**Background**
Molecular biology laboratories copy DNA by taking small closed vessels through repeated temperature steps. They need a bench thermal cycler for 96 vessels of 0.2 mL that can also hold a temperature gradient across its columns, so that one run finds the best annealing temperature. We expect to build 1,500 a year.

**Goals**
- Accept standard 0.2 mL tubes and plates: 8 x 12 positions at 9 mm, 17 degree cones, and skirts of 127.76 x 85.48 mm.
- Hold samples from 4 to 99 °C and change by at least 3 °C/s.
- Give a gradient of at least 20 °C over the twelve columns.
- Keep the caps at 105 °C, and press a full plate with 100 to 200 N when its caps stand 10 to 14 mm above the sample holder, whoever operates it.
- Let the lid open at least 80 degrees and stay where it is left. Shutting takes at most 60 N, unlatching at most 20 N.
- Let users set programs on the instrument itself.

**Constraints**
- Bench space 330 mm wide and 500 mm deep with the lid open, under a shelf at 500 mm.
- At most 11 kg, for one person to carry.
- 230 V mains through an IEC 60320 C14 inlet, at most 700 W. IEC 61010-1 and 61010-2-010 apply.
- 30,000 temperature cycles a year for five years.
- Spilt water must not reach live parts. Outside surfaces are wiped with 70% ethanol.
- Parts and labour at most €1,100 each; tooling at most €250,000.

We assemble, wire and test in our own works, which has a small machine shop. Regular suppliers offer castings, electronics assembly, pressings, plastics moulding and forming, machining, springs, extrusions, painting, rubber goods, sheet metal, plating and printed prototypes.

# The design

## What the numbers ask for

Three loads shape the instrument. The first is heat: every °C/s costs as many watts as the holder has J/K. The second is cap pressure. I aim at 150 N, the middle of the range, or 1.6 N per vessel. With the press 114 mm from the hinge and the latch 220 mm from it, the latch holds 150 x 114 / 220 = 78 N. The third is the hand, with 60 N to shut the lid.

## Decisions

**1. Peltier modules heat and cool.** Resistance heaters with a fan can't go below room temperature, and 4 °C is required. A compressor would still need heaters beside it, and adds mass to an instrument that one person carries. Six 35 mm modules rated 12 V, 6 A lie in a 3 x 2 field under the block. Each left-to-right zone has two in series on 24 V, so all three draw 3 x 24 x 6 = 432 W.

**2. Three zones make the gradient.** Two would set the ends but leave the middle to itself. The 6061 aluminium block conducts little between them: its solid section is at most 615 mm², so 20 °C over 99 mm moves at most 167 x 0.000615 x 20 / 0.099 = 21 W.

**3. The block is light where it can be.** Its 3.5 mm flange carries a 5 mm pedestal and 96 posts of 6.5 mm. Seventy-one 6 mm holes between the wells remove about 10 cm³, or 24 J/K. What remains is about 58 cm³, or 142 J/K. Milling suits 1,500 a year and gives the modules a flat seat.

**4. A screw goes through every module.** Screws only round the edge would leave more than 70 mm of thin block between them to bow. Instead, six M3 screws rise through sink and modules into the block. Two disc springs on each keep 797 N, which is 797 / 1,212 = 0.66 MPa on the ceramic. They are compressed 0.45 mm in all, and the 12.5 mm that they clamp grow by at most 12.5 x 0.000023 x 100 = 0.03 mm over 100 °C, so the pressure hardly changes in cycling. No plastic lies in this clamp.

**5. Air comes up from below.** The extruded sink has 20 fins, 44 mm high and 158 mm long, with 0.26 m² of surface. A 120 mm fan blows up into them, and a sheet duct leads the air out at the rear. At its free flow of 185 m³/h, 600 W would warm the air by about 10 °C; behind the fins it will be more.

**6. The screen lies in front of the samples.** Beside them, the display, 165 mm wide as it is read, and the 160 mm block frame would take 325 of the 330 mm before any walls. In front, on a face sloping 32 degrees, it uses depth that the bench has. The power supply and main board stand upright on either side of the sink's chassis.

**7. The lid is latched first and pressed afterwards.** Fixed springs compressed by shutting would need 150 x 114 / 206 = 83 N at the hand, above the limit. So a knob lowers the heated plate once the lid is shut. Its M12 thread has a 2.9 degree lead angle and holds itself.

**8. Springs set the force, a clutch ends it.** Four springs of 6.6 N/mm start compressed by 2.5 mm. After 3.2 mm more they give 4 x 6.6 x 5.7 = 150 N. Two sprung balls then click over flutes in the knob. The plate travels 12.2 mm. Caps 10 mm above the block are met after 6.2 mm, which leaves room for the springs and about 2 mm of give in the lid.

**9. Steel carries the lid's force from hinge to latch.** A folded 2 mm carrier holds nut, latch pin and hinge hubs, so the moulded cover needn't. Two friction hinges of 1.2 N m hold the lid without a counterbalance: nearly shut, its weight asks an estimated 1.6 of their 2.4 N m. The hook catches a stainless keeper whose edge lies 1 mm ahead of the latch pivot, so lid pressure has little leverage to open it.

**10. Water has its own way out.** The stack stands through a plinth 4 mm above the shell's ledge. Water in the deck's seam runs round the plinth and leaves at the side notches. A foam gasket seals the deck to the block frame. Sponge gaskets keep moist air from the cold modules.

**11. Tooling money goes where it is seen or touched.** The housing is PC-ABS V0 with 2.8 mm walls, about 3.2 kg/m²; 1 mm steel would weigh 7.9. Hidden structure is laser-cut and folded, which needs no dedicated tools. Supply, fan, modules, display and hinges are bought.

## Making

- Injection moulded: shell, base, deck, lid cover, latch, knob and its ring; the lid panel in PC, and the block frame in glass-filled PPS for its heat. These need draft, even walls and cored bosses.
- Laser-cut galvanised sheet: chassis, duct, display bracket, carrier and pressure plate. Holes stay clear of bends. The stainless keeper and the mild steel hinge hubs are laser-cut too.
- Milled: block and heated plate, with round inside corners. The sink is extruded, sawn and faced.
- Turned: brass drive nut, stainless lead screw and latch pin.
- Pressed in moulds: rubber feet and the lid's sponge gasket. Flat gaskets and pads are die-cut.
- Wound: latch, plate and clutch springs.
- Etched, placed and reflow-soldered: main board and stack board.

## Assembly

1. Build the stack on the sink: board, pads, modules, block. Tighten the clamp screws from the middle outward, then solder the leads. Add gaskets and frame.
2. Fit supply, baffle, inlet, duct with fan, stack and main board to the chassis. Screw feet and chassis to the base.
3. Fit keeper, display and deck to the upper shell.
4. Build the lid: carrier and latch, knob and nut, screw with heated plate, panel, gasket. Choose the screw's orientation in the pressure plate so that the two stop pins overlap by at least 0.7 mm.
5. Hang the lid, shut it and tighten the hubs' set screws on the hinge shafts. Plug in its cable and screw shell to base.
6. Test earth, insulation and lid force, then calibrate.

## Check against the brief

- **Vessels:** met. Pitch 9 mm, cone 17 degrees; the skirt channel is 135 x 97 mm, for skirts of 127.76 x 85.48 mm.
- **4 to 99 °C, five years of cycling:** to be tested. The design range is 0 to 105 °C.
- **3 °C/s:** missed in cooling, to be tested in heating. Block and ceramics are estimated at 175 J/K, so this needs 525 W plus the samples' share. In heating, electrical heat gives 432 W and the modules pump the rest. In cooling they must pump all of it, which is the harder case. It asks at least 525 / 6 = 88 W of each module, more than one of 12 V, 6 A usually pumps once block and sink are about equally warm, so stronger modules must be chosen by their cooling curves before release, and their drive and the sink worked out with them. The supply has only 600 - 519 = 81 W left for them.
- **20 °C gradient:** to be tested; conduction takes 21 W, against 24 x 6 = 144 W fed to each zone.
- **Caps at 105 °C:** to be tested, with a 72 W heater.
- **100 to 200 N:** 150 N by calculation for caps at 10 and 14 mm; the clutch's spread is to be tested, and so is the lid's give, since 2 mm of it leaves only 0.8 mm of travel with caps at 10 mm.
- **Lid:** opens 92 degrees where 80 are asked, met. Holding, shutting (estimated 42 N) and unlatching (estimated 13 N) are to be tested.
- **On-board programming:** the 7-inch touch display is there for it, but its software isn't shown and must be written and tried before release.
- **Space:** met, 296 mm wide, 425 mm deep with the lid open, 426 mm at the top of its swing, within 330, 500 and 500 mm.
- **Mass:** met at the design figure of 9.5 kg, against 11 kg. Stronger modules and their sink must stay within the 1.5 kg left.
- **Power:** modules, lid, fan and display take 519 W, or about 590 W from the mains if the supply reaches 88% efficiency. Stronger modules may load it to its full 600 W, which makes 600 / 0.88 = 682 W. That is close to the 700 W limit, so the supply's efficiency at full load is still to be checked. The inlet is a C14 unit.
- **Safety standards, spills and wiping:** to be tested.
- **Cost and tooling:** not costed. Folded sheet, die-cut seals and bought units serve them, but quotes must be set against €1,100 each and €250,000 before tools are ordered.

These weak spots remain:

- Low-profile plates, whose caps stand below the brief's 10 mm, get only about 70 N before the travel ends.
- At full pressure only 0.3 mm remains before the pressure plate meets the lid's foam pad.
- Too firm a lid gasket could raise the shutting force to 100 N. That would break the 60 N limit, so this stays open until the gasket's drawing allows at most 50 N to squeeze the whole ring by 1.5 mm, as the shut lid does, and each delivery is checked. Hinges and hook take about 24 N at the hand, which makes 24 + 50 x 114 / 206 = 52 N.
- The channel round the block has no drain and must be wiped. The spill test must show that the gaskets keep water standing there from the modules; if not, they must be changed.
- Nut and lead screw stay a matched pair.
- The supply comes out only after chassis and duct.

One change is not yet in the model: it still has the 12 V, 6 A modules.

design.py (build123d, millimetres) builds the pieces and their assembly, and ends with product, the parts list, where each made piece names the folder of its shop programs. Its other words: bodies: what moves as one, the first standing still; joins: how the copies of a body hold; joints: a tree, each at 0 in the pose drawn; after: joints that move first; holds_by: the pair that keeps a setting, or hand, or load; loose: taken away before the rest moves; stops: copies that meet at the end of a range; couples: gears, screws, belts and cables; followers: pushed along until they touch; springs: their two ends; order: each copy with the way it comes from, and how far; show: about six seconds of the product at work; bends: pressed aside as the other moves; yearly: how many are made in a year; spec: the ratings, loads, sizes and flows of such a product; harnesses: wires and cables with their ends, holds and runs, cut to length. Part 1 of 3:

FILE: design.py
import math
from functools import cache

from build123d import *


def sin(a): return math.sin(math.radians(a))
def cos(a): return math.cos(math.radians(a))
def tan(a): return math.tan(math.radians(a))
def both(*spots): return [(s * x, y) for x, y in spots for s in (1, -1)]


LOW = Align.CENTER, Align.CENTER, Align.MIN
WALL, DRAFT, SEAM = 2.8, 0.6, 0.4
COVE, SHUT_OFF, BREAK = 1.2, 3, 0.2  # radius of inside corners, lean of edges at which a mould shuts, chamfer of cut edges

# Body in plan, at the ledge on which the lid shuts
HALF, FRONT, REAR, LEDGE = 141.5, -193.5, 172.5, 177
NOSE_TURN, CORNER_R, CORNER_TURN, FLANK_R = 10.5, 22, 62, 310
SIDE_DRAFT, REAR_DRAFT, EDGE_R = 2.2, 0.55, 6
SKIRT, TOP, REAR_R = 16, 240, (20, 56)
# Body from the side
PEAK_Y, PEAK_Z, FACE_SLOPE, BACK_SLOPE, BACK_R = -76.5, 219.5, 32, 28, 10
CHEEK, CHEEK_R = ((-210, 105.5), (-107.5, 129), (-58, SKIRT)), 18
FACE = Plane((0, PEAK_Y, PEAK_Z), (1, 0, 0), (0, -sin(FACE_SLOPE), cos(FACE_SLOPE)))
SCREEN = FACE.shift_origin(FACE.from_local_coords((0, -65.5, 0)))
SCREEN_W, SCREEN_H, DISPLAY_T = 155.2, 87.2, 6  # the window leaves 0.6 round the 154 x 86 active area
# Deck and the rim round it
DECK, DECK_HALF, DECK_REAR, RIM_HALF, RIM_REAR, NOTCH = 191, 126.5, 122, 137.3, 138, (3, 79)
MID, WINDOW = 42, (143, 99)
PLINTH, PLINTH_HALF, PLINTH_Y, DECK_FOOT = LEDGE + 4, 103, (-43, 116), LEDGE + 1  # spills run round the plinth, under the deck and out at the notches
DECK_SCREWS = both((55, -35), (94, 8), (94, 100))
# Hinge
HINGE_Y, HINGE_Z, KNUCKLE_R, KNUCKLE_HALF, CABLE_HALF = 156, 194, 16, 57, 10
OPEN, OPEN_MOST = 82, 92
HINGE_SCREWS, TANG_Z, TANG_T, SHAFT_D, SHAFT_FLATS = ((17, 0), (29, -5.5), (29, 5.5)), 6.5, 2, 8, 6
HUB_T, HUB_R, HUB_ANGLE, HUB_SCREWS, GRUB_ANGLE = 8, 8, 125, (10, 23), -25  # angles from level, seen from the right
# Base: rows of height, front, half width, flank radius and corner turn
FLOOR, BASE_RIM = 36, 42
HULL = ((FLOOR, -104, 124, 40, 50), (41, -120, 130, 60, 52), (54, -138, 135, 110, 55), (70, -162, 139, 190, 58.5), (85, -184, 142, 270, 61), (94, -193, 143.3, 300, 62), (102, -195.9, 143.8, 310, 62), (134, -196.3, 144.2, 310, 62))
LEGS, LEG_D, FOOT_H = both((113, -90), (121.5, 148)), 40, 11
SPRUE_R = 11  # the base is gated so far from a leg's axis
TOWERS = both((128.5, 14), (101, -124))
REAR_SCREWS, REAR_STOPS = both((91, 143)), (-52, -8, 60)  # x and z; ribs behind the rear panel
# Lid, drawn shut: rows of y, height at the side and height in the middle
CROWN = ((-84, 217, 217), (-60, 221.5, 223.3), (-30, 223.7, 227.8), (10, 224.5, 230.4), (60, 224.5, 231), (120, 224, 230), (180, 222, 227))
PANEL, PANEL_T, LOBE_R, LID_GAP = 194.5, 2.5, 16.5, 0.5
PANEL_SCREWS = both((127, -38), (53.5, -38), (126, 101), (39.5, 129))
CUP_TOP, RAISED = PANEL + 5.5, 193
GASKET, GASKET_W, GASKET_T, GASKET_SEAT = (159, 121, 9), 4.2, 4, 0.5
GASKET_CREST, GASKET_RISE = 0.6, 2.8
SCOOP_HALF, SCOOP = 42, ((-55, 213), (-32, 213), (-13, 230))
# Latch
PIVOT_Y, PIVOT_Z, PIVOT_D, EYE_R, LATCH_SWING = -63, 214, 6, 4.8, 18
HOOK_HALF, HOOK_Z, HOOK_GRIP, PADDLE_HALF, PADDLE_EDGE = 20.5, 203, 2.2, 41, (-71, 217.7)
KEEPER_Y, KEEPER_SCREWS = PIVOT_Y - 1, both((29, -79))  # its edge lies under the pivot, so that lid pressure can't lever the hook off
KEEPER_BEVEL, KEEPER_LAND = 60, 0.6
COIL_WIRE, COIL_R, COIL_TURNS, COIL_PITCH, COIL_LEGS = 1.2, 3.95, 5, 1.4, (7, 11)
# Lid pressure
TRAY, TRAY_WALL, TRAY_T, TRAY_RIM, TRAY_TOP = (132, 93, 5), 1.5, 4, 193, 206.2  # its flat covers the ANSI/SLAS footprint, 127.76 x 85.48
TRAY_FILLET, TRAY_GAP = 0.5, 1.5  # a small inside round stays clear of the edges of a plate
STUDS, STUD_L, STUD_Z, STUD_SEAT = [(x, MID + y) for x, y in both((30, -19), (30, 19))], 12, TRAY_TOP - 2, 11
GUIDES, GUIDE_L = [(53, MID - 56), (-53, MID + 56)], 22
STEEL, CARRIER_TOP, CARRIER_HALF, BRIM, TIE_Y = 2, 224, 66, 213, 124
CARRIER_SCREWS = both((78, 0), (78, 124))
PRESSER = STUD_Z + STUD_L
LEAD_D, LEAD_PITCH, LEAD_TOP, SPIGOT_D, SPIGOT_FLATS = 12, 1.75, 244, 9.4, 7
NUT_Z, SHIM_T = PRESSER + 2.2, 0.5
STOP_R, STOP_D, STOP_L, STOP_OUT = 7.8, 2, 5, 1.75  # two pins meet side-on at the top of the travel, so that the screw can't jam
STOP_ANGLES = 90 - 2 * math.degrees(math.asin(STOP_D / 2 / STOP_R)), 90
NUT_STOP, PLATE_STOP = [(STOP_R * cos(a), STOP_R * sin(a)) for a in STOP_ANGLES]
TRAVEL = PRESSER - STEEL - (CARRIER_TOP - GUIDE_L)
JOURNAL_D, NECK_D, HEAD_D, HEAD_Z, BALL_Z = 20, 24, 44, (234, 246), 240
KNOB_Z, KNOB_TOP, KNOB_D, KNOB_BRIM, KNOB_RIBS, PIN_TOP = 230.6, 254.5, 51, 78, 12, 263
BALL_D, BALL_SEAT, BALL_BORE, DETENT, RAMP = 5, 9, 5.2, 1.3, 42
BALL_R = HEAD_D / 2 + 0.3 + DETENT - BALL_D / 2
CLUTCH_D, CLUTCH_WIRE = 4.6, 0.6  # the clutch spring stands in the drill's point, and the ball nests in its end coil
CLUTCH_FOOT = BALL_SEAT - (BALL_BORE - CLUTCH_D) / 2 / tan(59)
CLUTCH_TIP = BALL_R - math.sqrt((BALL_D / 2) ** 2 - (CLUTCH_D / 2 - CLUTCH_WIRE) ** 2)
# Thermal stack; the wells are tube 0.2 holes at pitch 9
COLUMNS, ROWS, PITCH, WELL_D, WELL_ANGLE, WELL_TIP, WELL_DEPTH = 12, 8, 9, 5.6, 17, 3, 10.5
BLOCK, BLOCK_Z, BLOCK_H, POST_D, POST_H = (112, 76), 172.5, 13.5, 6.5, 5
FLANGE_T, CELL_D, CLAMP_TAP = 3.5, 6, (6, 6.8)
SENSOR, SENSOR_SLOT = (1.9, 9.5, 0.9), (2.5, 15.5, 1.2)
MODULE, MODULE_T, MODULE_PITCH, MODULE_HOLE, LEAD_X, PAD_T = 35, 4, 4 * PITCH, 4, 14, 0.25  # a clamp screw passes through each, between four wells
SINK_TOP, SINK_BASE, SINK_HALF, SINK_Y = 168, 12, 75, (-26, 132)
FINS, FIN_T, FIN_PITCH, FIN_H, DISC_BORE, DISC_SEAT = 20, 1.4, 6, 44, 14.5, 8
LINER_T, BOARD_T, BLOCK_SEAL, SINK_SEAL, DECK_SEAL = 0.5, 1.6, (3, 2), (4, 2.7), (5, 3.2)  # seals free and fitted
POCKET, FRAME, FRAME_T, FRAME_TOP = (135, 97), (160, 136), 2, DECK - WALL - DECK_SEAL[1]
COLLAR_Z = FRAME_TOP + 1.2
FRAME_SCREWS, STACK_SCREWS = both((46, -61.5), (46, 61.5)), [(71, -22), (71, 22)]  # from the block's middle
SINK_SCREWS, SINK_SENSORS = both((68.5, -58), (68.5, 76)), [(5, 81), (45, 81)]
STACK_BOARD, PAD_Y = ((-70, -67), (102, 67)), 42.5
# Chassis and electrics
SHEET, THIN, CHASSIS_HALF, CHASSIS_FRONT, PANEL_Y, PANEL_HALF = 1.5, 1, 77, -58, 169.8, 106
CHASSIS_Z, CHASSIS_TOP = FLOOR + WALL, SINK_TOP - SINK_BASE
CHASSIS_SCREWS = both((86, -36), (86, 130))
DUCT_Z, DUCT_HALF, FAN, FAN_T, FAN_PITCH = 104, 62, 120, 38, 105
SUPPLY, SUPPLY_AT, SUPPLY_HOLES = (225, 124, 41), (27.5, 107), both((75, -25), (75, 25))
MAIN_BOARD, MAIN_AT, STANDOFF_L = (215, 100), (60, 96), 8
MAIN_HOLES = [(x, y) for x in (-102, 22, 97) for y in (-45, 45)]
INLET_AT, USB_Z, EARTH_AT = (-30, 74), 66, (148, 90)
EARS, EAR_X, EAR_REACH = (-34, 26), 91, 11  # the display bracket's
BAFFLE_Y, BAFFLE_T, MAINS_TIES, TIE_Z = 50, 10, (70, -40), 52
KEEPER_Z = HOOK_Z + 0.2
BACK_OF_DISPLAY = SCREEN.offset(-WALL - DISPLAY_T)
EAR_SPOTS = [tuple(BACK_OF_DISPLAY.from_local_coords((x, s, 0)) + Vector(0, EAR_REACH, 0)) for x, s in both(*[(EAR_X, s) for s in EARS])]


def back_y(z):
    """The wall that falls from the peak to the ledge."""
    return PEAK_Y + (PEAK_Z - z) * tan(BACK_SLOPE)


def face_z(y):
    return PEAK_Z + (y - PEAK_Y) * tan(FACE_SLOPE)


def tower_top(y):
    return face_z(y) - 16 if y < PEAK_Y else LEDGE - 13


def coved(part, *spots):
    """The part with the run of edges next to each spot rounded, right and left."""
    return part.fillet(COVE, [part.edges().sort_by_distance((s * x, y, z))[0] for x, y, z in spots for s in (1, -1)])


def post(x, y, d, z0, z1, draft=DRAFT):
    """A boss or hole, d across at z0 and wider by its draft at z1."""
    return Solid.make_cone(d / 2, d / 2 + abs(z1 - z0) * tan(draft), abs(z1 - z0), Plane((x, y, z0), z_dir=(0, 0, z1 - z0)))


def slab(w, l, r, z0, z1, draft=DRAFT, at=(0, 0)):
    """A rounded block, w x l at z0 and wider by its draft at z1."""
    with BuildPart() as block:
        with BuildSketch(Plane((*at, z0))):
            RectangleRounded(w, l, r)
        if draft:
            more = abs(z1 - z0) * tan(draft)
            with BuildSketch(Plane((*at, z1))):
                RectangleRounded(w + 2 * more, l + 2 * more, r + more)
            loft(ruled=True)
        else:
            extrude(amount=z1 - z0)
    return block.part


def across(points, half=200, rounds=()):
    """A side outline drawn across the body; rounds: (corner, radius)."""
    with BuildPart() as prism:
        with BuildSketch(Plane.YZ) as side:
            Polygon(*points, align=None)
            for k, r in rounds:
                fillet(side.vertices().sort_by_distance((*points[k], 0))[0], r)
        extrude(amount=half, both=True)
    return prism.part


def plan(z, front, half, flank_r, turn, rear, rear_r, grow=0):
    """The body from above: bowed nose, round corner, flank, straight side, rear corner."""
    nose_r = (half - CORNER_R * (sin(turn) - sin(NOSE_TURN)) - flank_r * (1 - sin(turn))) / sin(NOSE_TURN)
    start = ((nose_r + grow) * sin(NOSE_TURN), front + nose_r - (nose_r + grow) * cos(NOSE_TURN))
    with BuildSketch() as outline:
        with BuildLine():
            corner = JernArc(start, (cos(NOSE_TURN), sin(NOSE_TURN)), CORNER_R + grow, turn - NOSE_TURN)
            flank = JernArc(corner @ 1, corner % 1, flank_r + grow, 90 - turn)
            side = Line(flank @ 1, (half + grow, rear - rear_r))
            end = JernArc(side @ 1, (0, 1), rear_r, 90)
            mirror(about=Plane.YZ)
            Line(end @ 1, (-(end @ 1).X, rear))
            ThreePointArc((-start[0], start[1]), (0, front - grow), start)
        make_face()
    return Pos(Z=z) * outline.face()


@cache
def sides(inset):
    """The white walls that shell and lid share."""
    with BuildPart() as walls:
        loft([plan(z, FRONT, HALF, FLANK_R, CORNER_TURN, REAR + (LEDGE - z) * tan(REAR_DRAFT) - inset, r - inset, (LEDGE - z) * tan(SIDE_DRAFT) - inset) for z, r in zip((SKIRT - 4, TOP), REAR_R)], ruled=True)
    return walls.part


def under_seam(more):
    """All that lies below the seam between white and grey."""
    (y0, z0), (y1, z1), (y2, z2) = CHEEK
    return across([(y0, z0 + more), (y1 + 0.6 * more, z1 + 1.2 * more), (y2 + 0.7 * more, z2 + more), (260, z2 + more), (260, -60), (y0, -60)], rounds=[(1, CHEEK_R + more)])


def over_ledge(more, half=200):
    """All that lies behind the peak and above the ledge."""
    shift = more / cos(BACK_SLOPE)
    return across([(back_y(260) - shift, 260), (back_y(LEDGE - more) - shift, LEDGE - more), (220, LEDGE - more), (220, 260)], half, [(1, BACK_R + more)])


def rear_opening(more, y0, y1):
    with BuildPart() as opening:
        with BuildSketch(Plane.XZ.offset(-y0)) as cut:
            half = [(99 + 120 * tan(SHUT_OFF) + more, 0), (99 + more, 120), (74 + more, 153 + more)]
            Polygon(*half, *[(-x, z) for x, z in half[::-1]], align=None)
            fillet(cut.vertices().group_by(Axis.Y)[-1], 6 + more)
        extrude(amount=y0 - y1)
    return opening.part


@cache
def shell_body(inset):
    root, top = LEDGE - inset - 1, DECK - inset
    with BuildPart() as rim:
        add(slab(2 * (RIM_HALF - inset), 2 * (RIM_REAR - inset - 35), 20 - inset, root, top, -1.5, (0, 35)))
        add(slab(2 * (DECK_HALF + SEAM + inset), 220, 3 + inset, root, top, at=(0, DECK_REAR + SEAM + inset - 110)), mode=Mode.SUBTRACT)
        front, rear = NOTCH[0] - inset, NOTCH[1] + inset
        add(across([(-80, root), (front + 0.5, root), (front, top), (-80, top)], rounds=[(2, 6 - inset)]) + across([(rear - 0.5, root), (150, root), (150, top), (rear, top)], rounds=[(3, 6 - inset)]), mode=Mode.INTERSECT)
    with BuildPart() as knuckle:
        r = KNUCKLE_R - inset
        add(across([(HINGE_Y - r - 0.2, root), (HINGE_Y + r + 0.2, root), (HINGE_Y + r - 0.1, HINGE_Z + r), (HINGE_Y - r + 0.1, HINGE_Z + r)], rounds=[(2, r - 0.2), (3, r - 0.2)]))
        add(across([(RIM_REAR - 6, root), (HINGE_Y, root), (HINGE_Y, top), (RIM_REAR - 6, top)]))
        add(slab(2 * (KNUCKLE_HALF - inset), 100, 1, root - 1, TOP, -DRAFT, (0, HINGE_Y)), mode=Mode.INTERSECT)
        if inset == WALL:
            add(coved(knuckle.part, (KNUCKLE_HALF, HINGE_Y + r, HINGE_Z + r)), mode=Mode.REPLACE)
    with BuildPart() as body:
        add(sides(inset))
        split(bisect_by=FACE.offset(-inset), keep=Keep.BOTTOM)
        fillet(body.faces().sort_by(Axis(FACE.origin, FACE.z_dir)).filter_by(FACE)[0].edges().filter_by(lambda e: e.center().Z < TOP - 1), EDGE_R - inset)
        add(over_ledge(inset), mode=Mode.SUBTRACT)
        if inset == WALL:
            fillet(body.edges(Select.NEW), COVE)
        add([rim.part, knuckle.part])
        add(slab(2 * (PLINTH_HALF - inset), PLINTH_Y[1] - PLINTH_Y[0] - 2 * inset, 8 - inset, root, PLINTH - inset, -1.5, (0, sum(PLINTH_Y) / 2)))
    return body.part


@cache
def make_upper_shell():
    keeper_top = KEEPER_Z + STEEL
    bosses = [(x, y, 9.5, tower_top(y), 5, 10.5) for x, y in TOWERS]  # x, y, size, foot, hole, depth
    bosses += [(x, HINGE_Y + y, 8, HINGE_Z + TANG_Z, 4, 5) for x, y in both(*HINGE_SCREWS)]
    bosses += [(x, y, 7, keeper_top, 2.8, 9.5) for x, y in KEEPER_SCREWS]
    bosses += [(x, y, 7, z, 2.8, 13) for x, y, z in EAR_SPOTS]
    with BuildPart() as inside:
        add([post(x, y, d, z, z + 20) for x, y, d, z, _, _ in bosses])
        add(shell_body(WALL - 1), mode=Mode.INTERSECT)
    with BuildPart() as shell:
        rim = [(x, y) for y in (NOTCH[0] - 20, NOTCH[1] + 20) for x in (DECK_HALF + WALL, RIM_HALF - WALL)]
        add(coved(shell_body(0), *[(x, y, LEDGE) for x, y in rim[1:]], (PLINTH_HALF, MID, LEDGE), (KNUCKLE_HALF, HINGE_Y, LEDGE), (0, HINGE_Y - KNUCKLE_R, DECK)))
        add(coved(shell_body(WALL), *[(x, y, DECK) for x, y in rim], (PLINTH_HALF, MID, PLINTH)), mode=Mode.SUBTRACT)
        add(inside.part)
        add([under_seam(0), rear_opening(0, REAR - 10, REAR + 10)], mode=Mode.SUBTRACT)
        add([post(x, y, d, z, z + depth, -DRAFT) if d < 4 else Solid.make_cylinder(d / 2, depth, Plane((x, y, z))) for x, y, _, z, d, depth in bosses], mode=Mode.SUBTRACT)
        for depth, more in ((-WALL, 0), (0, WALL * tan(FACE_SLOPE + 2))):  # the screen's bevelled window
            with BuildSketch(SCREEN.offset(depth)):
                Rectangle(SCREEN_W + more / 2, SCREEN_H + 2 * more)
        loft(mode=Mode.SUBTRACT)
        with BuildSketch(Plane.XY.offset(PLINTH)):  # the stack stands through the plinth
            with Locations((0, MID)):
                RectangleRounded(170, 140, 8)
            with Locations(DECK_SCREWS):
                Circle(1.7)
        extrude(amount=-WALL - COVE, mode=Mode.SUBTRACT)
        with Locations((0, back_y(HOOK_Z), keeper_top)):  # slot for the keeper
            Box(2 * HOOK_HALF + 3, 14, keeper_top - DECK - 2, align=(Align.CENTER, Align.CENTER, Align.MAX), mode=Mode.SUBTRACT)
        with Locations((0, HINGE_Y + 0.5, HINGE_Z)):  # the lid cable's way out
            Box(2 * CABLE_HALF, 22, 20, align=LOW, mode=Mode.SUBTRACT)
        with Locations(Location((0, HINGE_Y, HINGE_Z), (0, 90, 0))):
            Cylinder(SHAFT_D / 2 + 0.15, 2 * KNUCKLE_HALF + 2, mode=Mode.SUBTRACT)
        with Locations([Location((x, REAR, z), (90, 0, 0)) for x, z in REAR_SCREWS]):
            Cylinder(2.25, 10, mode=Mode.SUBTRACT)
    return shell.part


def over_base(more):
    """All that lies above the base's rim."""
    with BuildPart() as room:
        with Locations((0, 0, SKIRT)):
            Box(500, 560, 260, align=LOW)
        add(under_seam(-SEAM - more), mode=Mode.SUBTRACT)
        with BuildSketch(Plane.XY.offset(BASE_RIM - more)):
            Polygon(*both((138.5, -80))[::-1], (140.5, -66), (140.5, -56), (144, -20), (144, 200), (-144, 200), (-144, -20), (-140.5, -56), (-140.5, -66), align=None)
        extrude(amount=-BASE_RIM, taper=-SHUT_OFF, mode=Mode.SUBTRACT)
        with Locations((0, -240, 0)):
            Box(500, 80, CHEEK[0][1] - SEAM - more, align=LOW, mode=Mode.SUBTRACT)
    return room.part


@cache
def base_body(inset):
    with BuildPart() as side:
        with BuildSketch(Plane.XY.offset(SKIRT + inset)) as sill:  # the cheek runs on as a sill behind the white side
            corners = [(95, -84), (120, -106), (133.5, -102), (141, -82), (146.3, -59), (139.5, -59), (142.5, -15), (142.5, 170), (95, 170)]
            Polygon(*corners, align=None)
            for k, r in ((0, 8), (1, 12), (2, 9), (3, 120), (7, 21), (8, 8)):
                fillet(sill.vertices().sort_by_distance((*corners[k], 0))[0], r)
            if inset:
                offset(amount=-inset, kind=Kind.INTERSECTION)
        extrude(amount=116, taper=-DRAFT)
        if inset == WALL:
            fillet(side.edges().group_by(Axis.Z)[0], COVE)
        add([post(x, y, LEG_D - 1 - 2 * inset, FOOT_H + inset, 72 if y < 0 else SKIRT + 6, 1) for x, y in LEGS if x > 0])
        if inset == WALL:
            fillet(side.edges().group_by(Axis.Z)[0], COVE)
    with BuildPart() as body:
        lift = lambda z: inset * min(1, max(0, (112 - z) / 30)) * (1 if z == FLOOR else 0.75)
        rows = [plan(z + lift(z), front, half, flank_r, turn, REAR - 3.5 + (z - FLOOR) * tan(DRAFT) - inset, 20, -inset * (0.3 if z == FLOOR else 0.75 if z < 90 else 1)) for z, front, half, flank_r, turn in HULL]
        loft(rows[:-1])
        loft(rows[-2:], ruled=True)
        add([side.part, side.part.mirror(Plane.YZ)])
    return body.part


@cache
def make_base():
    with BuildPart() as towers:
        add([post(x, y, 14, tower_top(y) + 3, SKIRT) for x, y in TOWERS])
        add([post(x, y, 9.9, tower_top(y), tower_top(y) + 3, 12) for x, y in TOWERS], mode=Mode.SUBTRACT)  # cups that lead the shell's bosses in
        add([post(x, y, 9, FOOT_H + 14, FOOT_H) for x, y in LEGS])
        add(base_body(WALL - 1) + slab(280, 280, 5, 125, LEDGE, 0), mode=Mode.INTERSECT)
    with BuildPart() as base:
        add(coved(base_body(0), (95, MID, FLOOR)))
        add(base_body(WALL), mode=Mode.SUBTRACT)
        add(over_base(0), mode=Mode.SUBTRACT)
        add(towers.part)
        roots = [(x + 8, y, 57 if y < 0 else SKIRT + WALL) for x, y in TOWERS[::2]] + [(x + 4.5, y, FOOT_H + WALL) for x, y in LEGS[::2]]
        add(coved(base.part, *roots), mode=Mode.REPLACE)
        add([slab(2, 10, 0.3, FLOOR + 1, BASE_RIM + 10, -DRAFT, (x, PANEL_Y - SHEET - 5.2)) for x in REAR_STOPS])
        add([post(x, y, 9, tower_top(y) - WALL, 0) for x, y in TOWERS], mode=Mode.SUBTRACT)
        with Locations([(x, y, FOOT_H) for x, y in TOWERS + CHASSIS_SCREWS]):
            Cylinder(2.25, 170, align=LOW, mode=Mode.SUBTRACT)
        add([post(x, y, 3.2, FOOT_H + 12, FOOT_H) for x, y in LEGS], mode=Mode.SUBTRACT)
        with BuildSketch(Plane.XY.offset(FLOOR - 1)):
            for row in range(7):  # intake slots follow the bow of the chin
                spans = ((-86, -66), (-60, -40), (-34, -14), (-9, 9), (14, 34), (40, 60), (66, 86)) if row == 0 else ((-86, -32), (-27, 27), (32, 86)) if row % 2 else ((-86, -62), (-57, -3), (3, 57), (62, 86))
                for x0, x1 in spans:
                    SlotArc(Edge.make_three_point_arc(*[(x, -180 + 9 * row + x * x / 1000) for x in (x0 + 1.5, (x0 + x1) / 2, x1 - 1.5)]), 3.6)
            with Locations((0, MID)), GridLocations(46, 9, 3, 15):  # under the fan
                SlotOverall(41, 4.5)
            with Locations(FAN_SCREWS):  # a driver reaches the fan's screws
                Circle(3.5)
        extrude(amount=70, mode=Mode.SUBTRACT)
        with BuildSketch(Plane((-118.5, 91, SKIRT))), GridLocations(0, 9, 1, 8):  # the supply's air leaves here and at the rear
            SlotOverall(34, 4.5)
        extrude(amount=WALL, mode=Mode.SUBTRACT)
    return base.part


def make_foot():
    with BuildPart() as foot:
        with BuildSketch(Plane.XZ) as section:
            groove = [(SPRUE_R + r, FOOT_H - depth) for r, depth in ((4, 0), (3, 1), (-3, 1), (-4, 0))]  # clears what is left of the base's sprue
            Polygon((2.1, FOOT_H), (2.1, 6), (5, 6), (5.5, 0), (LEG_D / 2 - 2.5, 0), (LEG_D / 2, FOOT_H - 0.6), (LEG_D / 2 - 2, FOOT_H - 0.6), (LEG_D / 2 - 2, FOOT_H), *groove, align=None)
            fillet(section.vertices().group_by(Axis.Y)[0].sort_by(Axis.X)[-1], 2.5)
        revolve(axis=Axis.Z)
    return foot.part


def deck_body(inset):
    return slab(2 * (DECK_HALF - inset), 200 - 2 * inset, 3 - inset / 2, DECK_FOOT - inset, DECK - inset, -DRAFT, (0, DECK_REAR - 100))


def finger_pocket(more):
    """The deck's right-hand grip, behind the rim's notch."""
    pocket = coved(slab(NOTCH[1] - NOTCH[0] - 10 + 2 * more, 8 + 2 * more, 2 + more, 0, -11 - more, -1.5), (0, 0, -11))
    return Plane((DECK_HALF, sum(NOTCH) / 2, (DECK + DECK_FOOT) / 2), (0, 1, 0), (1, 0, 0)) * pocket


@cache
def make_deck():
    with BuildPart() as hollow:
        add(deck_body(WALL))
        add([slab(16, NOTCH[1] - NOTCH[0] - 7, 3, DECK_FOOT, DECK - 1, at=(s * (DECK_HALF - 4.8), sum(NOTCH) / 2)) for s in (1, -1)], mode=Mode.SUBTRACT)
        fillet(hollow.edges().group_by(Axis.Z)[-1], COVE)
    with BuildPart() as deck:
        add(deck_body(0))
        add(hollow.part, mode=Mode.SUBTRACT)
        add([finger_pocket(0), finger_pocket(0).mirror(Plane.YZ)], mode=Mode.SUBTRACT)
        add([post(x, y, 6.5, PLINTH, DECK - 1) for x, y in DECK_SCREWS])
        add(slab(WINDOW[0] + 4, WINDOW[1] + 4, 5, COLLAR_Z, DECK - 1, at=(0, MID)))
        add(slab(*WINDOW, 3, COLLAR_Z, DECK, 3, (0, MID)), mode=Mode.SUBTRACT)
        add([post(x, y, 2.2, PLINTH + 7.5, PLINTH) for x, y in DECK_SCREWS], mode=Mode.SUBTRACT)
        add(across([(back_y(200) + SEAM, 200), (back_y(LEDGE + 4) + 2 * SEAM, LEDGE + 4), (back_y(LEDGE) + 8, LEDGE), (-90, LEDGE), (-90, 200)]), mode=Mode.SUBTRACT)
    return deck.part


def loop(w, l, r, wide, t):
    """A flat gasket, given by its outer sizes."""
    with BuildPart() as gasket:
        with BuildSketch():
            RectangleRounded(w, l, r)
            offset(amount=-wide, mode=Mode.SUBTRACT)
        extrude(amount=t)
    return gasket.part


def make_deck_gasket():  # round the window's collar, it seals the deck to the block frame
    return loop(WINDOW[0] + 15, WINDOW[1] + 15, 10.5, 5, DECK_SEAL[0])


# ---- Lid


def before_lid(more):
    """All that lies ahead of the lid's front and below its skirt."""
    low, ahead = LEDGE + LID_GAP + more, (LID_GAP + more) / cos(BACK_SLOPE)
    r = HINGE_Z - low
    with BuildPart() as room:
        with BuildSketch(Plane.YZ) as side:
            with BuildLine():
                Polyline((HINGE_Y, low), (back_y(low) + ahead, low), (back_y(260) + ahead, 260), (-260, 260), (-260, 0), (260, 0), (260, HINGE_Z - 3 + more), (HINGE_Y + 13 - more, HINGE_Z - 3 + more), (HINGE_Y + r * sin(42), HINGE_Z - r * cos(42)))
                RadiusArc((HINGE_Y + r * sin(42), HINGE_Z - r * cos(42)), (HINGE_Y, low), r)
            make_face()
            fillet(side.vertices().sort_by_distance((back_y(low) + ahead, low, 0))[0], BACK_R - LID_GAP - more)
        extrude(amount=200, both=True)
    return room.part


def scoop(more):
    """The dent in which fingers reach under the paddle."""
    (y0, z0), (y1, z1), (y2, z2) = SCOOP
    back = more * math.tan(math.atan2(z2 - z1, y2 - y1) / 2)
    with BuildPart() as dent:
        add(across([(y0 - 40, z0 - more), (y1 + back, z1 - more), (2 * y2 - y1 + back, 2 * z2 - z1 - more), (y0 - 40, 2 * z2 - z1)], rounds=[(1, 10 + more)]))
        add(slab(2 * (SCOOP_HALF + more) - 0.6, 300, 1, z0 - 5, 260, 1), mode=Mode.INTERSECT)
    return dent.part


@cache
def cover_body(inset):
    with BuildPart() as crown:
        for y, side, middle in CROWN:
            with BuildSketch(Plane.XZ.offset(-y)):
                with BuildLine():
                    edge = middle + (side - middle - 0.1) * 1.2 - inset
                    ThreePointArc((-150, edge), (0, middle - inset), (150, edge))
                    Polyline((-150, edge), (-150, 170), (150, 170), (150, edge))
                make_face()
        loft()
    with BuildPart() as body:
        add(sides(inset))
        add(crown.part, mode=Mode.INTERSECT)
        fillet(body.faces().sort_by(Axis.Z)[-1].edges().filter_by(lambda e: e.center().Y > CROWN[0][0] + 1), EDGE_R - inset)
        add(scoop(inset), mode=Mode.SUBTRACT)
    return body.part


def paddle_opening(more):
    y, z = SCOOP[0]
    return across([(y - 65, PANEL), *[(y + more + (z - h) * tan(SHUT_OFF), h) for h in (PANEL, z + 5.5 + more)], (y - 65, z + 5.5 + more)], SCOOP_HALF + 4 + more)


STOP_Z = HINGE_Z + (KNUCKLE_R + 0.2 - (LOBE_R - 0.3) * cos(OPEN_MOST)) / sin(OPEN_MOST)


@cache
def make_lid_cover():
    bosses = [(x, y, CUP_TOP) for x, y in PANEL_SCREWS] + [(x, y, BRIM) for x, y in CARRIER_SCREWS]
    with BuildPart() as inside:
        add([post(x, y, 7, z, TOP) for x, y, z in bosses])
        add(cover_body(WALL - 1), mode=Mode.INTERSECT)
    with BuildPart() as pilots:
        add([post(x, y, 2.85, z - 1, TOP, -DRAFT) for x, y, z in bosses])
        add(cover_body(WALL - 0.6), mode=Mode.INTERSECT)
    with BuildPart() as cover:
        add(cover_body(0))
        add(cover_body(WALL), mode=Mode.SUBTRACT)
        add(inside.part)
        add([pilots.part, before_lid(0), paddle_opening(0)], mode=Mode.SUBTRACT)
        add(slab(2 * KNUCKLE_HALF + 0.6, 20, 1, STOP_Z, LEDGE, SHUT_OFF, (0, REAR)), mode=Mode.SUBTRACT)  # its edge is the open stop
        with Locations((0, MID, CARRIER_TOP)):
            Cylinder(NECK_D / 2 + 0.6, 20, align=LOW, mode=Mode.SUBTRACT)
        add(post(0, MID, KNOB_BRIM + 1.6, KNOB_Z - 0.6, TOP, 5), mode=Mode.SUBTRACT)  # the knob's brim lies in a shallow seat
    return cover.part


def swung(y, z, angle):
    """A point of the paddle, turned about its pivot."""
    return PIVOT_Y + (y - PIVOT_Y) * cos(angle) - (z - PIVOT_Z) * sin(angle), PIVOT_Z + (y - PIVOT_Y) * sin(angle) + (z - PIVOT_Z) * cos(angle)


def panel_body(inset):
    ahead, low = (LID_GAP + inset) / cos(BACK_SLOPE), PANEL + inset
    with BuildPart() as body:
        add(across([(back_y(TOP) + ahead, TOP), (back_y(low) + ahead, low), (200, low), (200, TOP)], rounds=[(1, 3.5 - inset)]))
        with BuildSketch(Plane.YZ) as lobe:  # the lobes beside the knuckle
            with Locations((HINGE_Y, HINGE_Z)):
                Circle(LOBE_R - inset)
            with Locations((HINGE_Y, HINGE_Z if inset else PANEL)):
                Rectangle(2 * (LOBE_R - inset) if inset else 3 * LOBE_R, 20, align=(Align.CENTER, Align.MIN))
            if not inset:
                fillet(lobe.vertices().sort_by_distance((HINGE_Y - LOBE_R, PANEL, 0))[0], COVE)
        lobes = extrude(amount=150, both=True, mode=Mode.PRIVATE)
        add(lobes - slab(2 * (KNUCKLE_HALF + 0.3 + inset), 100, 1, PANEL + PANEL_T, LEDGE, SHUT_OFF, (0, HINGE_Y)))
    return body.part


def shaft_slot(more):
    """The hinge shafts' way through the lobes' inner walls."""
    r = SHAFT_D / 2 + 1 + more
    mouth = r + (PANEL + 4 - HINGE_Z + r) * tan(SHUT_OFF)
    return across([(HINGE_Y - mouth, PANEL + 4), (HINGE_Y - r, HINGE_Z - r), (HINGE_Y + r, HINGE_Z - r), (HINGE_Y + mouth, PANEL + 4)], CARRIER_HALF)


def key_slots():
    """A hex key's way through the lobes to the hubs' set screws."""
    return [slab(4, 14, 1, LEDGE, PANEL + 4, 1, (s * (CARRIER_HALF + HUB_T / 2), HINGE_Y + LOBE_R)) for s in (1, -1)]


@cache
def make_lid_panel():
    w, l = TRAY[0] + 2 * TRAY_GAP, TRAY[1] + 2 * TRAY_GAP
    with BuildPart() as hollow:
        add(panel_body(PANEL_T))
        add(slab(270, 400, 43.5, PANEL + PANEL_T, LEDGE, -DRAFT, (0, REAR - 206)) + slab(400, 500, 1, PANEL + PANEL_T, 260, 0), mode=Mode.INTERSECT)
    with BuildPart() as panel:
        add(panel_body(0))
        add([coved(hollow.part, *[(x, HINGE_Y, HINGE_Z - LOBE_R) for x in (KNUCKLE_HALF, DECK_HALF - 5)]), slab(400, 200, 1, PANEL + PANEL_T, 260, 0, (0, 200))], mode=Mode.SUBTRACT)
        add(cover_body(WALL + SEAM) + slab(2 * SCOOP_HALF + 8, 80, 0.2, PANEL, PANEL + 20.9, 0, (0, SCOOP[2][0] - 40)), mode=Mode.INTERSECT)
        add(slab(GASKET[0] + 4, GASKET[1] + 4, GASKET[2] + 2, RAISED, PANEL + 1, 20, (0, MID)))
        add(slab(w + 4, l + 4, 7, PANEL + 5, PANEL + 1, at=(0, MID)))
        fillet(panel.edges().sort_by_distance((w / 2 + 2, MID, PANEL + PANEL_T))[0], COVE)
        add(slab(w, l, 5, RAISED, PANEL + 8, at=(0, MID)), mode=Mode.SUBTRACT)
        for x, y in both((39, -l / 2), (39, l / 2), (w / 2, 0)):  # nibs guide the heated plate
            with Locations((x, MID + y, RAISED)):
                Box(*((6, 2.2) if y else (2.2, 6)), 3, align=LOW)
        with BuildSketch(Plane((0, MID, RAISED))):
            RectangleRounded(GASKET[0] + 0.6, GASKET[1] + 0.6, GASKET[2] + 0.3)
            offset(amount=-GASKET_W - 0.6, mode=Mode.SUBTRACT)
        extrude(amount=GASKET_SEAT, mode=Mode.SUBTRACT)
        add([post(x, y, 11, CUP_TOP, PANEL + 1) for x, y in PANEL_SCREWS])
        with Locations([Location((x, y, PANEL), (180, 0, 0)) for x, y in PANEL_SCREWS]):
            CounterBoreHole(1.9, 3.6, 3, 8)
        with Locations((0, HINGE_Y + 13, LEDGE)):  # clears the knuckle
            Box(2 * KNUCKLE_HALF + 0.6, 2 * (KNUCKLE_R + 13.7), 30, align=LOW, mode=Mode.SUBTRACT)
            Box(2 * CABLE_HALF, 2 * (KNUCKLE_R + 17), 30, align=LOW, mode=Mode.SUBTRACT)
        add([shaft_slot(0), *key_slots()], mode=Mode.SUBTRACT)
        add(slab(2 * HOOK_HALF + 1, 20, 1, PANEL + PANEL_T + 0.2, TOP, at=(0, PEAK_Y + 6)), mode=Mode.SUBTRACT)
        add(slab(2 * HOOK_HALF + 0.6, 20, 1, PANEL, TOP, at=(0, KEEPER_Y + 0.8 - 10)), mode=Mode.SUBTRACT)  # passes the keeper
        with Locations((0, PEAK_Y, swung(*PADDLE_EDGE, LATCH_SWING)[1])):  # stops the paddle
            Box(2 * SCOOP_HALF + 8, 30, 20, align=LOW, mode=Mode.SUBTRACT)
        for x in (-85, 85):  # shallow grips
            for depth, more in ((0, 2), (-1, 0)):
                with BuildSketch(Plane((x, back_y(209) + LID_GAP / cos(BACK_SLOPE), 209), (1, 0, 0), (0, -cos(BACK_SLOPE), -sin(BACK_SLOPE))).offset(depth)):
                    SlotOverall(60 + 2 * more, 8 + 2 * more)
            loft(mode=Mode.SUBTRACT)
    return panel.part


def make_lid_gasket():  # only its narrow crest meets the deck, and is squeezed by a third of its height
    flank = (GASKET_W - GASKET_CREST) / 2
    with BuildPart() as gasket:
        with BuildSketch(Plane.XZ), Locations((GASKET[0] / 2 - GASKET_W, 0)):
            Polygon((0, GASKET_T), (0, GASKET_RISE), (flank, 0), (GASKET_W - flank, 0), (GASKET_W, GASKET_RISE), (GASKET_W, GASKET_T), align=None)
        with BuildSketch(mode=Mode.PRIVATE) as outline:
            RectangleRounded(*GASKET)
        sweep(path=outline.wire())
    return gasket.part


def tapered(half, widest, draft=DRAFT):
    """A strip in plan that narrows both ways from y = widest."""
    with BuildPart() as strip:
        with BuildSketch():
            ends = half - 40 * tan(draft)
            Polygon((ends, widest - 40), (half, widest), (ends, widest + 40), (-ends, widest + 40), (-half, widest), (-ends, widest - 40), align=None)
        extrude(amount=TOP)
    return strip.part


PADDLE_TOP = (-73.6, 219.9), (-60, 223.2), (-45.5, 225.6)
LEG_FRONT = (-70.3, 211.1), (KEEPER_Y + 0.4, 205.7), (KEEPER_Y + 0.4, HOOK_Z + 0.05)
LEG_BACK = (-60.8, 197.7), (-60.6, 206), (-67.9, 212.15), (-68.4, 219)


def make_latch():
    (y0, z0), (y1, z1), (y2, z2) = PADDLE_TOP
    tip = KEEPER_Y - HOOK_GRIP
    with BuildPart() as leg:
        add(across([PADDLE_EDGE, *LEG_FRONT, (tip, HOOK_Z), (tip, HOOK_Z - 0.5), (KEEPER_Y + 0.3, LEG_BACK[0][1]), *LEG_BACK, (-69, 220)], HOOK_HALF))
        eyes = across([(-69, 219.5), (-69, 211.5), (-61.2, 205.5), (-56, SCOOP[0][1] + 0.02), (-53.2, SCOOP[0][1] + 0.06), (-53.1, 223.1), (-60, 222)], HOOK_HALF)
        add([eyes - tapered(HOOK_HALF - 3, -30), (eyes & tapered(7.2, -68)) - tapered(5.2, -30)])  # the inner pair holds the spring
        add(tapered(HOOK_HALF - 0.01, -68), mode=Mode.INTERSECT)
    with BuildPart() as latch:
        with BuildSketch(Plane.YZ) as plate:
            with BuildLine():
                ThreePointArc(*PADDLE_TOP)
                ThreePointArc(PADDLE_EDGE, (y1 + 0.5, z1 - 2.5), (y2 + 0.4, z2 - 2.5))
                Line(PADDLE_EDGE, (y0, z0))
                Line((y2, z2), (y2 + 0.4, z2 - 2.5))
            make_face()
            fillet(plate.vertices().sort_by(Axis.Y)[-1], 1.5)
            fillet(plate.vertices().sort_by(Axis.X)[0], 0.5)
        extrude(amount=PADDLE_HALF + 1, both=True)
        add(tapered(PADDLE_HALF, y0 - 1), mode=Mode.INTERSECT)
        add(leg.part)
        crest = Edge.make_three_point_arc(*[(0, y, z) for y, z in PADDLE_TOP])
        with Locations([crest @ (0.1 + 0.09 * row) + Vector(2.6 * k, 0.25, -1) for row in range(4) for k in range(-3, 4)]):  # grip dots
            Sphere(1.25, rotation=(0, 90, 0))
        with Locations(Location((0, PIVOT_Y, PIVOT_Z), (0, 90, 0))):
            Cylinder(PIVOT_D / 2 + 0.1, 2 * PADDLE_HALF, mode=Mode.SUBTRACT)
    return latch.part


COIL_IN, COIL_OUT = 50, -56.3  # the legs' headings: from upright, from level
COIL_ANGLE = 360 * COIL_TURNS + 90 + COIL_IN - COIL_OUT


def make_latch_spring():
    with BuildPart() as spring:
        with BuildLine():
            coil = Helix(COIL_PITCH, COIL_PITCH * COIL_ANGLE / 360, COIL_R)
        with BuildSketch(Plane(coil @ 0, z_dir=coil % 0)):
            Circle(COIL_WIRE / 2)
        sweep(is_frenet=True)
        start, end = spring.faces().filter_by(GeomType.PLANE).sort_by(Axis.Z)
        extrude(start, COIL_LEGS[0], dir=(0, -1, 0))
        extrude(end, COIL_LEGS[1], dir=(-sin(COIL_ANGLE), cos(COIL_ANGLE), 0))
    return spring.part


PIN_HALF, CLIP_D, CLIP_SLOT = CARRIER_HALF + 3, 4, 0.75


def make_latch_pin():
    with BuildPart() as pin:
        Cylinder(PIVOT_D / 2, 2 * PIN_HALF)
        chamfer(pin.edges().filter_by(GeomType.CIRCLE), 0.4)
        with Locations([(0, 0, s * (CARRIER_HALF + 0.1 + CLIP_SLOT / 2)) for s in (1, -1)]):
            add(Pos(Z=-CLIP_SLOT / 2) * ring(CLIP_D, 2 * PIVOT_D, CLIP_SLOT), mode=Mode.SUBTRACT)
    return pin.part


def make_keeper():
    x, y = KEEPER_SCREWS[0]
    with BuildPart() as keeper:
        with BuildSketch() as flat:
            with Locations((0, y + 0.5)):
                Rectangle(2 * x + 12, 10)
            with Locations((0, KEEPER_Y)):
                Rectangle(2 * HOOK_HALF - 1, KEEPER_Y - y, align=(Align.CENTER, Align.MAX))
            fillet(flat.vertices(), 1.5)
            with Locations(KEEPER_SCREWS):
                Circle(1.9, mode=Mode.SUBTRACT)
        extrude(amount=STEEL)
        split(bisect_by=Plane((0, KEEPER_Y, KEEPER_LAND), z_dir=(0, sin(KEEPER_BEVEL), cos(KEEPER_BEVEL))), keep=Keep.BOTTOM)  # the hook's ramp slides on it
    return keeper.part


def folded(plane, points, t, start, end):
    """Sheet t thick, bent along the middle line through points with an inner radius of t."""
    points = [Vector(p) for p in points]
    normals = [Vector(0, 0, 1).cross(b - a).normalized() for a, b in zip(points, points[1:])]
    mitres = [(a + b) * (t / 2 / (1 + a.dot(b))) for a, b in zip(normals[:1] + normals, normals + normals[-1:])]
    with BuildPart() as sheet:
        with BuildSketch(plane.offset(start)) as section:
            Polygon(*[p - m for p, m in zip(points, mitres)], *[p + m for p, m in zip(points, mitres)][::-1], align=None)
            for p, m, a, b in zip(points[1:], mitres[1:], normals, normals[1:]):
                for s, r in ((1, t), (-1, 2 * t)):
                    fillet(section.vertices().sort_by_distance(p + m * math.copysign(1, s * a.cross(b).Z))[0], r)
        extrude(amount=end - start)
    return sheet.part


def hat(top, half, foot, brim, t, y0, y1):
    """A channel with both edges bent outward, given by its outer sizes; top and foot are its middle planes."""
    x = half - t / 2
    return folded(Plane.XZ, [(-brim, foot), (-x, foot), (-x, top), (x, top), (x, foot), (brim, foot)], t, -y1, -y0)


def double_d(d, flats):
    with BuildSketch() as shape:
        Circle(d / 2)
        Rectangle(d + 1, flats, mode=Mode.INTERSECT)
    return shape.sketch


HUB_SPOTS = [(r * cos(HUB_ANGLE), r * sin(HUB_ANGLE)) for r in HUB_SCREWS]


def make_hinge_hub():  # its set screw clamps the hinge's shaft on the far flat
    with BuildPart() as hub:
        with BuildSketch():
            SlotArc(Edge.make_line((0, 0), HUB_SPOTS[1]), 2 * HUB_R)
            add(Rot(0, 0, GRUB_ANGLE - 90) * Pos(0, 0.15) * double_d(SHAFT_D + 0.5, SHAFT_FLATS + 0.3), mode=Mode.SUBTRACT)
            with Locations(HUB_SPOTS):
                Circle(2, mode=Mode.SUBTRACT)
        extrude(amount=HUB_T)
        add(Solid.make_cylinder(2, HUB_R + 1, Plane((0, 0, HUB_T / 2), z_dir=(cos(GRUB_ANGLE), sin(GRUB_ANGLE), 0))), mode=Mode.SUBTRACT)
    return hub.part


@cache
def make_carrier():
    front, rear, web = -21, HINGE_Y - 10, CARRIER_TOP - 2 * STEEL - 0.5
    relief = CARRIER_SCREWS[2][1] + 6, CARRIER_SCREWS[2][1] + 9
    with BuildPart() as carrier:
        add(hat(CARRIER_TOP - STEEL / 2, CARRIER_HALF, BRIM - STEEL / 2, CARRIER_SCREWS[0][0] + 6, STEEL, front, rear))
        with Locations((0, front, PANEL), (0, relief[0] + 14, PANEL)):
            Box(200, 28, BRIM + STEEL - PANEL, align=LOW, mode=Mode.SUBTRACT)
        with BuildSketch(Plane.YZ.offset(CARRIER_HALF - STEEL), Plane.YZ.offset(-CARRIER_HALF)):  # to the latch and to the hinge
            Polygon((front + 11, web), (PIVOT_Y, PIVOT_Z + EYE_R), (PIVOT_Y, PIVOT_Z - EYE_R), (front + 11, PIVOT_Z - EYE_R - 0.7), align=None)
            Polygon((relief[1], web), (relief[1], 203), (HINGE_Y - 13, 199), (HINGE_Y - 9, HINGE_Z), (HINGE_Y + 9, HINGE_Z), (HINGE_Y - 8, web), align=None)
            with Locations((PIVOT_Y, PIVOT_Z)):
                Circle(EYE_R)
                Circle(PIVOT_D / 2 + 0.1, mode=Mode.SUBTRACT)
            with Locations((HINGE_Y, HINGE_Z)):
                Circle(9)
                Circle(SHAFT_D / 2 + 0.4, mode=Mode.SUBTRACT)
                with Locations(HUB_SPOTS):
                    Circle(2.15, mode=Mode.SUBTRACT)
        extrude(amount=STEEL)
        with BuildSketch(Plane.XY.offset(CARRIER_TOP)) as cuts:
            half = [(16, TIE_Y + 8), (30, TIE_Y - 16), (40, TIE_Y - 16), (52, rear - 6), (52, rear + 6)]  # clears the cover's bosses, and leaves a tongue for the cable tie
            Polygon(*half, *[(-x, y) for x, y in half[::-1]], align=None)
            fillet(cuts.vertices(), 3)
            with Locations((0, front)):
                RectangleRounded(2 * SCOOP_HALF + 8, 38, 4)
            with Locations((0, MID)):
                Circle(JOURNAL_D / 2 + 0.12)
            with Locations(STUDS):
                Circle(5.5)
            with Locations(GUIDES):
                Circle(3.55)
            with Locations(CARRIER_SCREWS):
                Circle(2)
            with Locations(both((4.5, TIE_Y))):
                SlotOverall(6, 3, 90)
        extrude(amount=BRIM - STEEL - CARRIER_TOP, mode=Mode.SUBTRACT)
    return carrier.part


STOP_HOLE = STOP_D - 0.02


def make_pressure_plate():
    (gx, gy), spots = (GUIDES[0][0], GUIDES[0][1] - MID), [(x, y - MID) for x, y in STUDS]
    with BuildPart() as plate:
        with BuildSketch() as flat:
            half = [(-50, -35), (24, -35), (gx - 7, gy - 7), (gx + 7, gy - 7), (gx + 7, -20), (50, -10)]
            Polygon(*half, *[(-x, -y) for x, y in half], align=None)
            fillet(flat.vertices(), 5)
            add(double_d(SPIGOT_D + 0.2, SPIGOT_FLATS + 0.15), mode=Mode.SUBTRACT)
            with Locations(spots):
                Circle(3.45, mode=Mode.SUBTRACT)
            with Locations((gx, gy), (-gx, -gy)):
                Circle(4, mode=Mode.SUBTRACT)
            with Locations(PLATE_STOP):
                Circle(STOP_HOLE / 2, mode=Mode.SUBTRACT)
        extrude(amount=STEEL)
    return plate.part

def make_heated_plate():
    (w, l, r), depth = TRAY, TRAY_TOP - TRAY_RIM
    with BuildPart() as hollow:
        add(slab(w - 2 * TRAY_WALL, l - 2 * TRAY_WALL, r - TRAY_WALL, -depth, -TRAY_T, 0))
        fillet(hollow.edges().group_by(Axis.Z)[-1], TRAY_FILLET)
    with BuildPart() as plate:
        add(slab(w, l, r, -depth, 0, 0))
        chamfer(plate.edges().group_by(Axis.Z)[-1], 1)  # leads it between the panel's nibs
        add(hollow.part, mode=Mode.SUBTRACT)
        chamfer(plate.edges().group_by(Axis.Z)[0], BREAK)
        with Locations([(x, y - MID) for x, y in STUDS]):  # seats of studs and springs
            Hole(STUD_SEAT / 2, TRAY_TOP - STUD_Z)
    return plate.part


HEATER, HEATER_T, FOAM_T, LID_SENSOR, LID_CUTOUT = (114, 78), 0.5, 4, (14, 28), (-15, 26)


def make_lid_heater():
    with BuildPart() as heater:
        with BuildSketch():
            RectangleRounded(*HEATER, 4)
            with Locations([(x, y - MID) for x, y in STUDS]):
                Circle(STUD_SEAT / 2 + 0.5, mode=Mode.SUBTRACT)
            with Locations(LID_SENSOR):
                Rectangle(6, 14, mode=Mode.SUBTRACT)
        extrude(amount=HEATER_T)
        with Locations((0, HEATER[1] / 2 - 7, 0)):  # the leads' patch
            Box(10, 10, 3.5, align=LOW)
    return heater.part


def make_insulating_pad():
    with BuildPart() as pad:
        with BuildSketch():
            RectangleRounded(*HEATER, 4)
            Circle(10, mode=Mode.SUBTRACT)
            with Locations([(x, y - MID) for x, y in STUDS]):
                Circle(6, mode=Mode.SUBTRACT)
            with Locations((0, HEATER[1] / 2)):
                RectangleRounded(39.6, 49.6, 3, mode=Mode.SUBTRACT)
        extrude(amount=FOAM_T)
    return pad.part


def drilled(d, depth):
    """A blind hole down from z = 0, with the drill's point."""
    with BuildPart() as hole:
        with BuildSketch(Plane.XZ):
            Polygon((0, 0), (d / 2, 0), (d / 2, -depth), (0, -depth - d / 2 / tan(59)), align=None)
        revolve(axis=Axis.Z)
    return hole.part


def tapped(d, pitch, depth, drill_depth):
    with BuildPart() as hole:
        add(drilled(d - pitch, drill_depth))
        Cylinder(d / 2, depth, align=(Align.CENTER, Align.CENTER, Align.MAX))
    return hole.part


PIN_D, PIN_L, SPIGOT_L, SPIGOT_TAP = 3, 28, STEEL - 0.1, (8.5, 10)
PIN_HOLE = PIN_D + 0.05, LEAD_TOP - (PIN_TOP - PIN_L)


def make_lead_screw():  # M12 left hand
    length = LEAD_TOP - PRESSER
    with BuildPart() as screw:
        Cylinder(LEAD_D / 2, length, align=LOW)
        chamfer(screw.edges().group_by(Axis.Z)[-1], 1.1)
        with BuildSketch():
            add(double_d(SPIGOT_D, SPIGOT_FLATS))
        extrude(amount=-SPIGOT_L)
        add([Pos(Z=length) * drilled(*PIN_HOLE), Pos(Z=-SPIGOT_L) * Rot(180, 0, 0) * tapped(4, 0.7, *SPIGOT_TAP)], mode=Mode.SUBTRACT)
    return screw.part


CIRCLIP_Z, GROOVE_D, GROOVE_W = CARRIER_TOP - STEEL - SHIM_T - 0.15, 19, 1.3  # DIN 471
STOP_DEPTH = STOP_L - STOP_OUT + 1


def make_drive_nut():  # M12 left hand
    with BuildPart() as nut:
        with BuildSketch(Plane.XZ) as half:
            steps = [(JOURNAL_D, NUT_Z, CIRCLIP_Z - GROOVE_W), (GROOVE_D, CIRCLIP_Z - GROOVE_W, CIRCLIP_Z), (JOURNAL_D, CIRCLIP_Z, CARRIER_TOP), (NECK_D, CARRIER_TOP, HEAD_Z[0]), (HEAD_D, *HEAD_Z)]
            Polygon((LEAD_D / 2, HEAD_Z[1]), (LEAD_D / 2, NUT_Z), *[(d / 2, z) for d, *ends in steps for z in ends], align=None)
            chamfer(half.vertices().group_by(Axis.X)[-1], 0.3)
        revolve(axis=Axis.Z)
        add([Location((s * HEAD_D / 2, 0, BALL_Z), (0, s * 90, 0)) * drilled(BALL_BORE, HEAD_D / 2 - BALL_SEAT) for s in (1, -1)], mode=Mode.SUBTRACT)
        add(Location((*NUT_STOP, NUT_Z), (180, 0, 0)) * drilled(STOP_HOLE, STOP_DEPTH), mode=Mode.SUBTRACT)
    return nut.part


RING_D, RING_T, FLUTE_R = 50, 2, BALL_D / 2 + 0.18
RING_Z = HEAD_Z[0] - 0.2 - RING_T


def make_knob():
    r, bore, brim, seat = KNOB_D / 2, HEAD_D / 2 + 0.3, KNOB_BRIM / 2, RING_Z + RING_T
    with BuildPart() as knob:
        with BuildSketch(Plane.XZ) as half:
            outside = [(PIN_D / 2 + 0.15, KNOB_TOP), (r - 0.3, KNOB_TOP - 1), (r, KNOB_Z + 7), (brim, KNOB_Z + 3.2), (brim + 0.05, KNOB_Z)]
            inside = [(brim - 2.2, KNOB_Z), (brim - 2.4, KNOB_Z + 1), (RING_D / 2 + 2.2, KNOB_Z + 3.6), (RING_D / 2 + 2, RING_Z + 0.6), (RING_D / 2 + 0.1, RING_Z + 0.6), (RING_D / 2 + 0.1, seat), (bore + 0.07, seat), (bore - 0.12, KNOB_TOP - 3.6), (8.6, KNOB_TOP - 2.9),
                      (8.5, HEAD_Z[1]), (6.8, HEAD_Z[1]), (6.7, KNOB_TOP - 2.9), (3.6, KNOB_TOP - 2.9), (3.5, HEAD_Z[1] + 0.5), (PIN_D / 2 + 0.15, HEAD_Z[1] + 0.5)]
            Polygon(*outside, *inside, align=None)
            for k, radius in ((1, 2.5), (2, 3), (3, 1.5)):
                fillet(half.vertices().sort_by_distance((*outside[k], 0))[0], radius)
            fillet([half.vertices().sort_by_distance((*inside[k], 0))[0] for k in (2, 7, 8, 11, 12)], COVE)
        revolve(axis=Axis.Z)
        with BuildPart(mode=Mode.PRIVATE) as rib:
            add(slab(3, 4.4, 1, KNOB_Z + 6, KNOB_TOP - 5, -1.5, (r - 0.5, 0)))
            fillet(rib.edges().group_by(Axis.Z)[-1], 0.6)
        with BuildPart(mode=Mode.PRIVATE) as flute:  # the ball climbs its ramp in tightening; its steep side holds twice as much in loosening
            with BuildSketch(Plane((BALL_R - 0.1, 0, seat - 0.5)).rotated((0, 0, RAMP))):
                Circle(FLUTE_R)
                Rectangle(FLUTE_R, 3, align=Align.MIN)
            extrude(amount=KNOB_TOP - 4 - seat, taper=DRAFT)
        with PolarLocations(0, KNOB_RIBS):
            add(rib.part)
            add(flute.part, mode=Mode.SUBTRACT)
    return knob.part


def ring(bore, outside, height):
    with BuildPart() as part:
        with BuildSketch():
            Circle(outside / 2)
            Circle(bore / 2, mode=Mode.SUBTRACT)
        extrude(amount=height)
    return part.part


def make_knob_ring():  # keeps the knob on the drive nut
    return ring(NECK_D + 0.3, RING_D, RING_T)


PLATE_SPRING = dict(wire=1, outer=9, active_coils=3, free_length=12.5, fitted_length=STUD_L - STEEL)
CLUTCH_SPRING = dict(wire=CLUTCH_WIRE, outer=CLUTCH_D, active_coils=7, free_length=12.2, fitted_length=CLUTCH_TIP - CLUTCH_FOOT)


def coil_spring(s):
    return ring(s["outer"] - 2 * s["wire"], s["outer"], s["fitted_length"])


def make_plate_spring(): return coil_spring(PLATE_SPRING)
def make_clutch_spring(): return coil_spring(CLUTCH_SPRING)


# ---- Thermal stack

WELLS = GridLocations(PITCH, PITCH, COLUMNS, ROWS).local_locations
CONE_L = (WELL_D - WELL_TIP) / 2 / tan(WELL_ANGLE / 2)
ZONES = [k * MODULE_PITCH for k in (-1, 0, 1)]
MODULES = [(x, s * MODULE_PITCH // 2) for s in (-1, 1) for x in ZONES]
CELLS = [(PITCH * i, PITCH * j) for j in range(1 - ROWS // 2, ROWS // 2) for i in range(1 - COLUMNS // 2, COLUMNS // 2) if (PITCH * i, PITCH * j) not in MODULES]
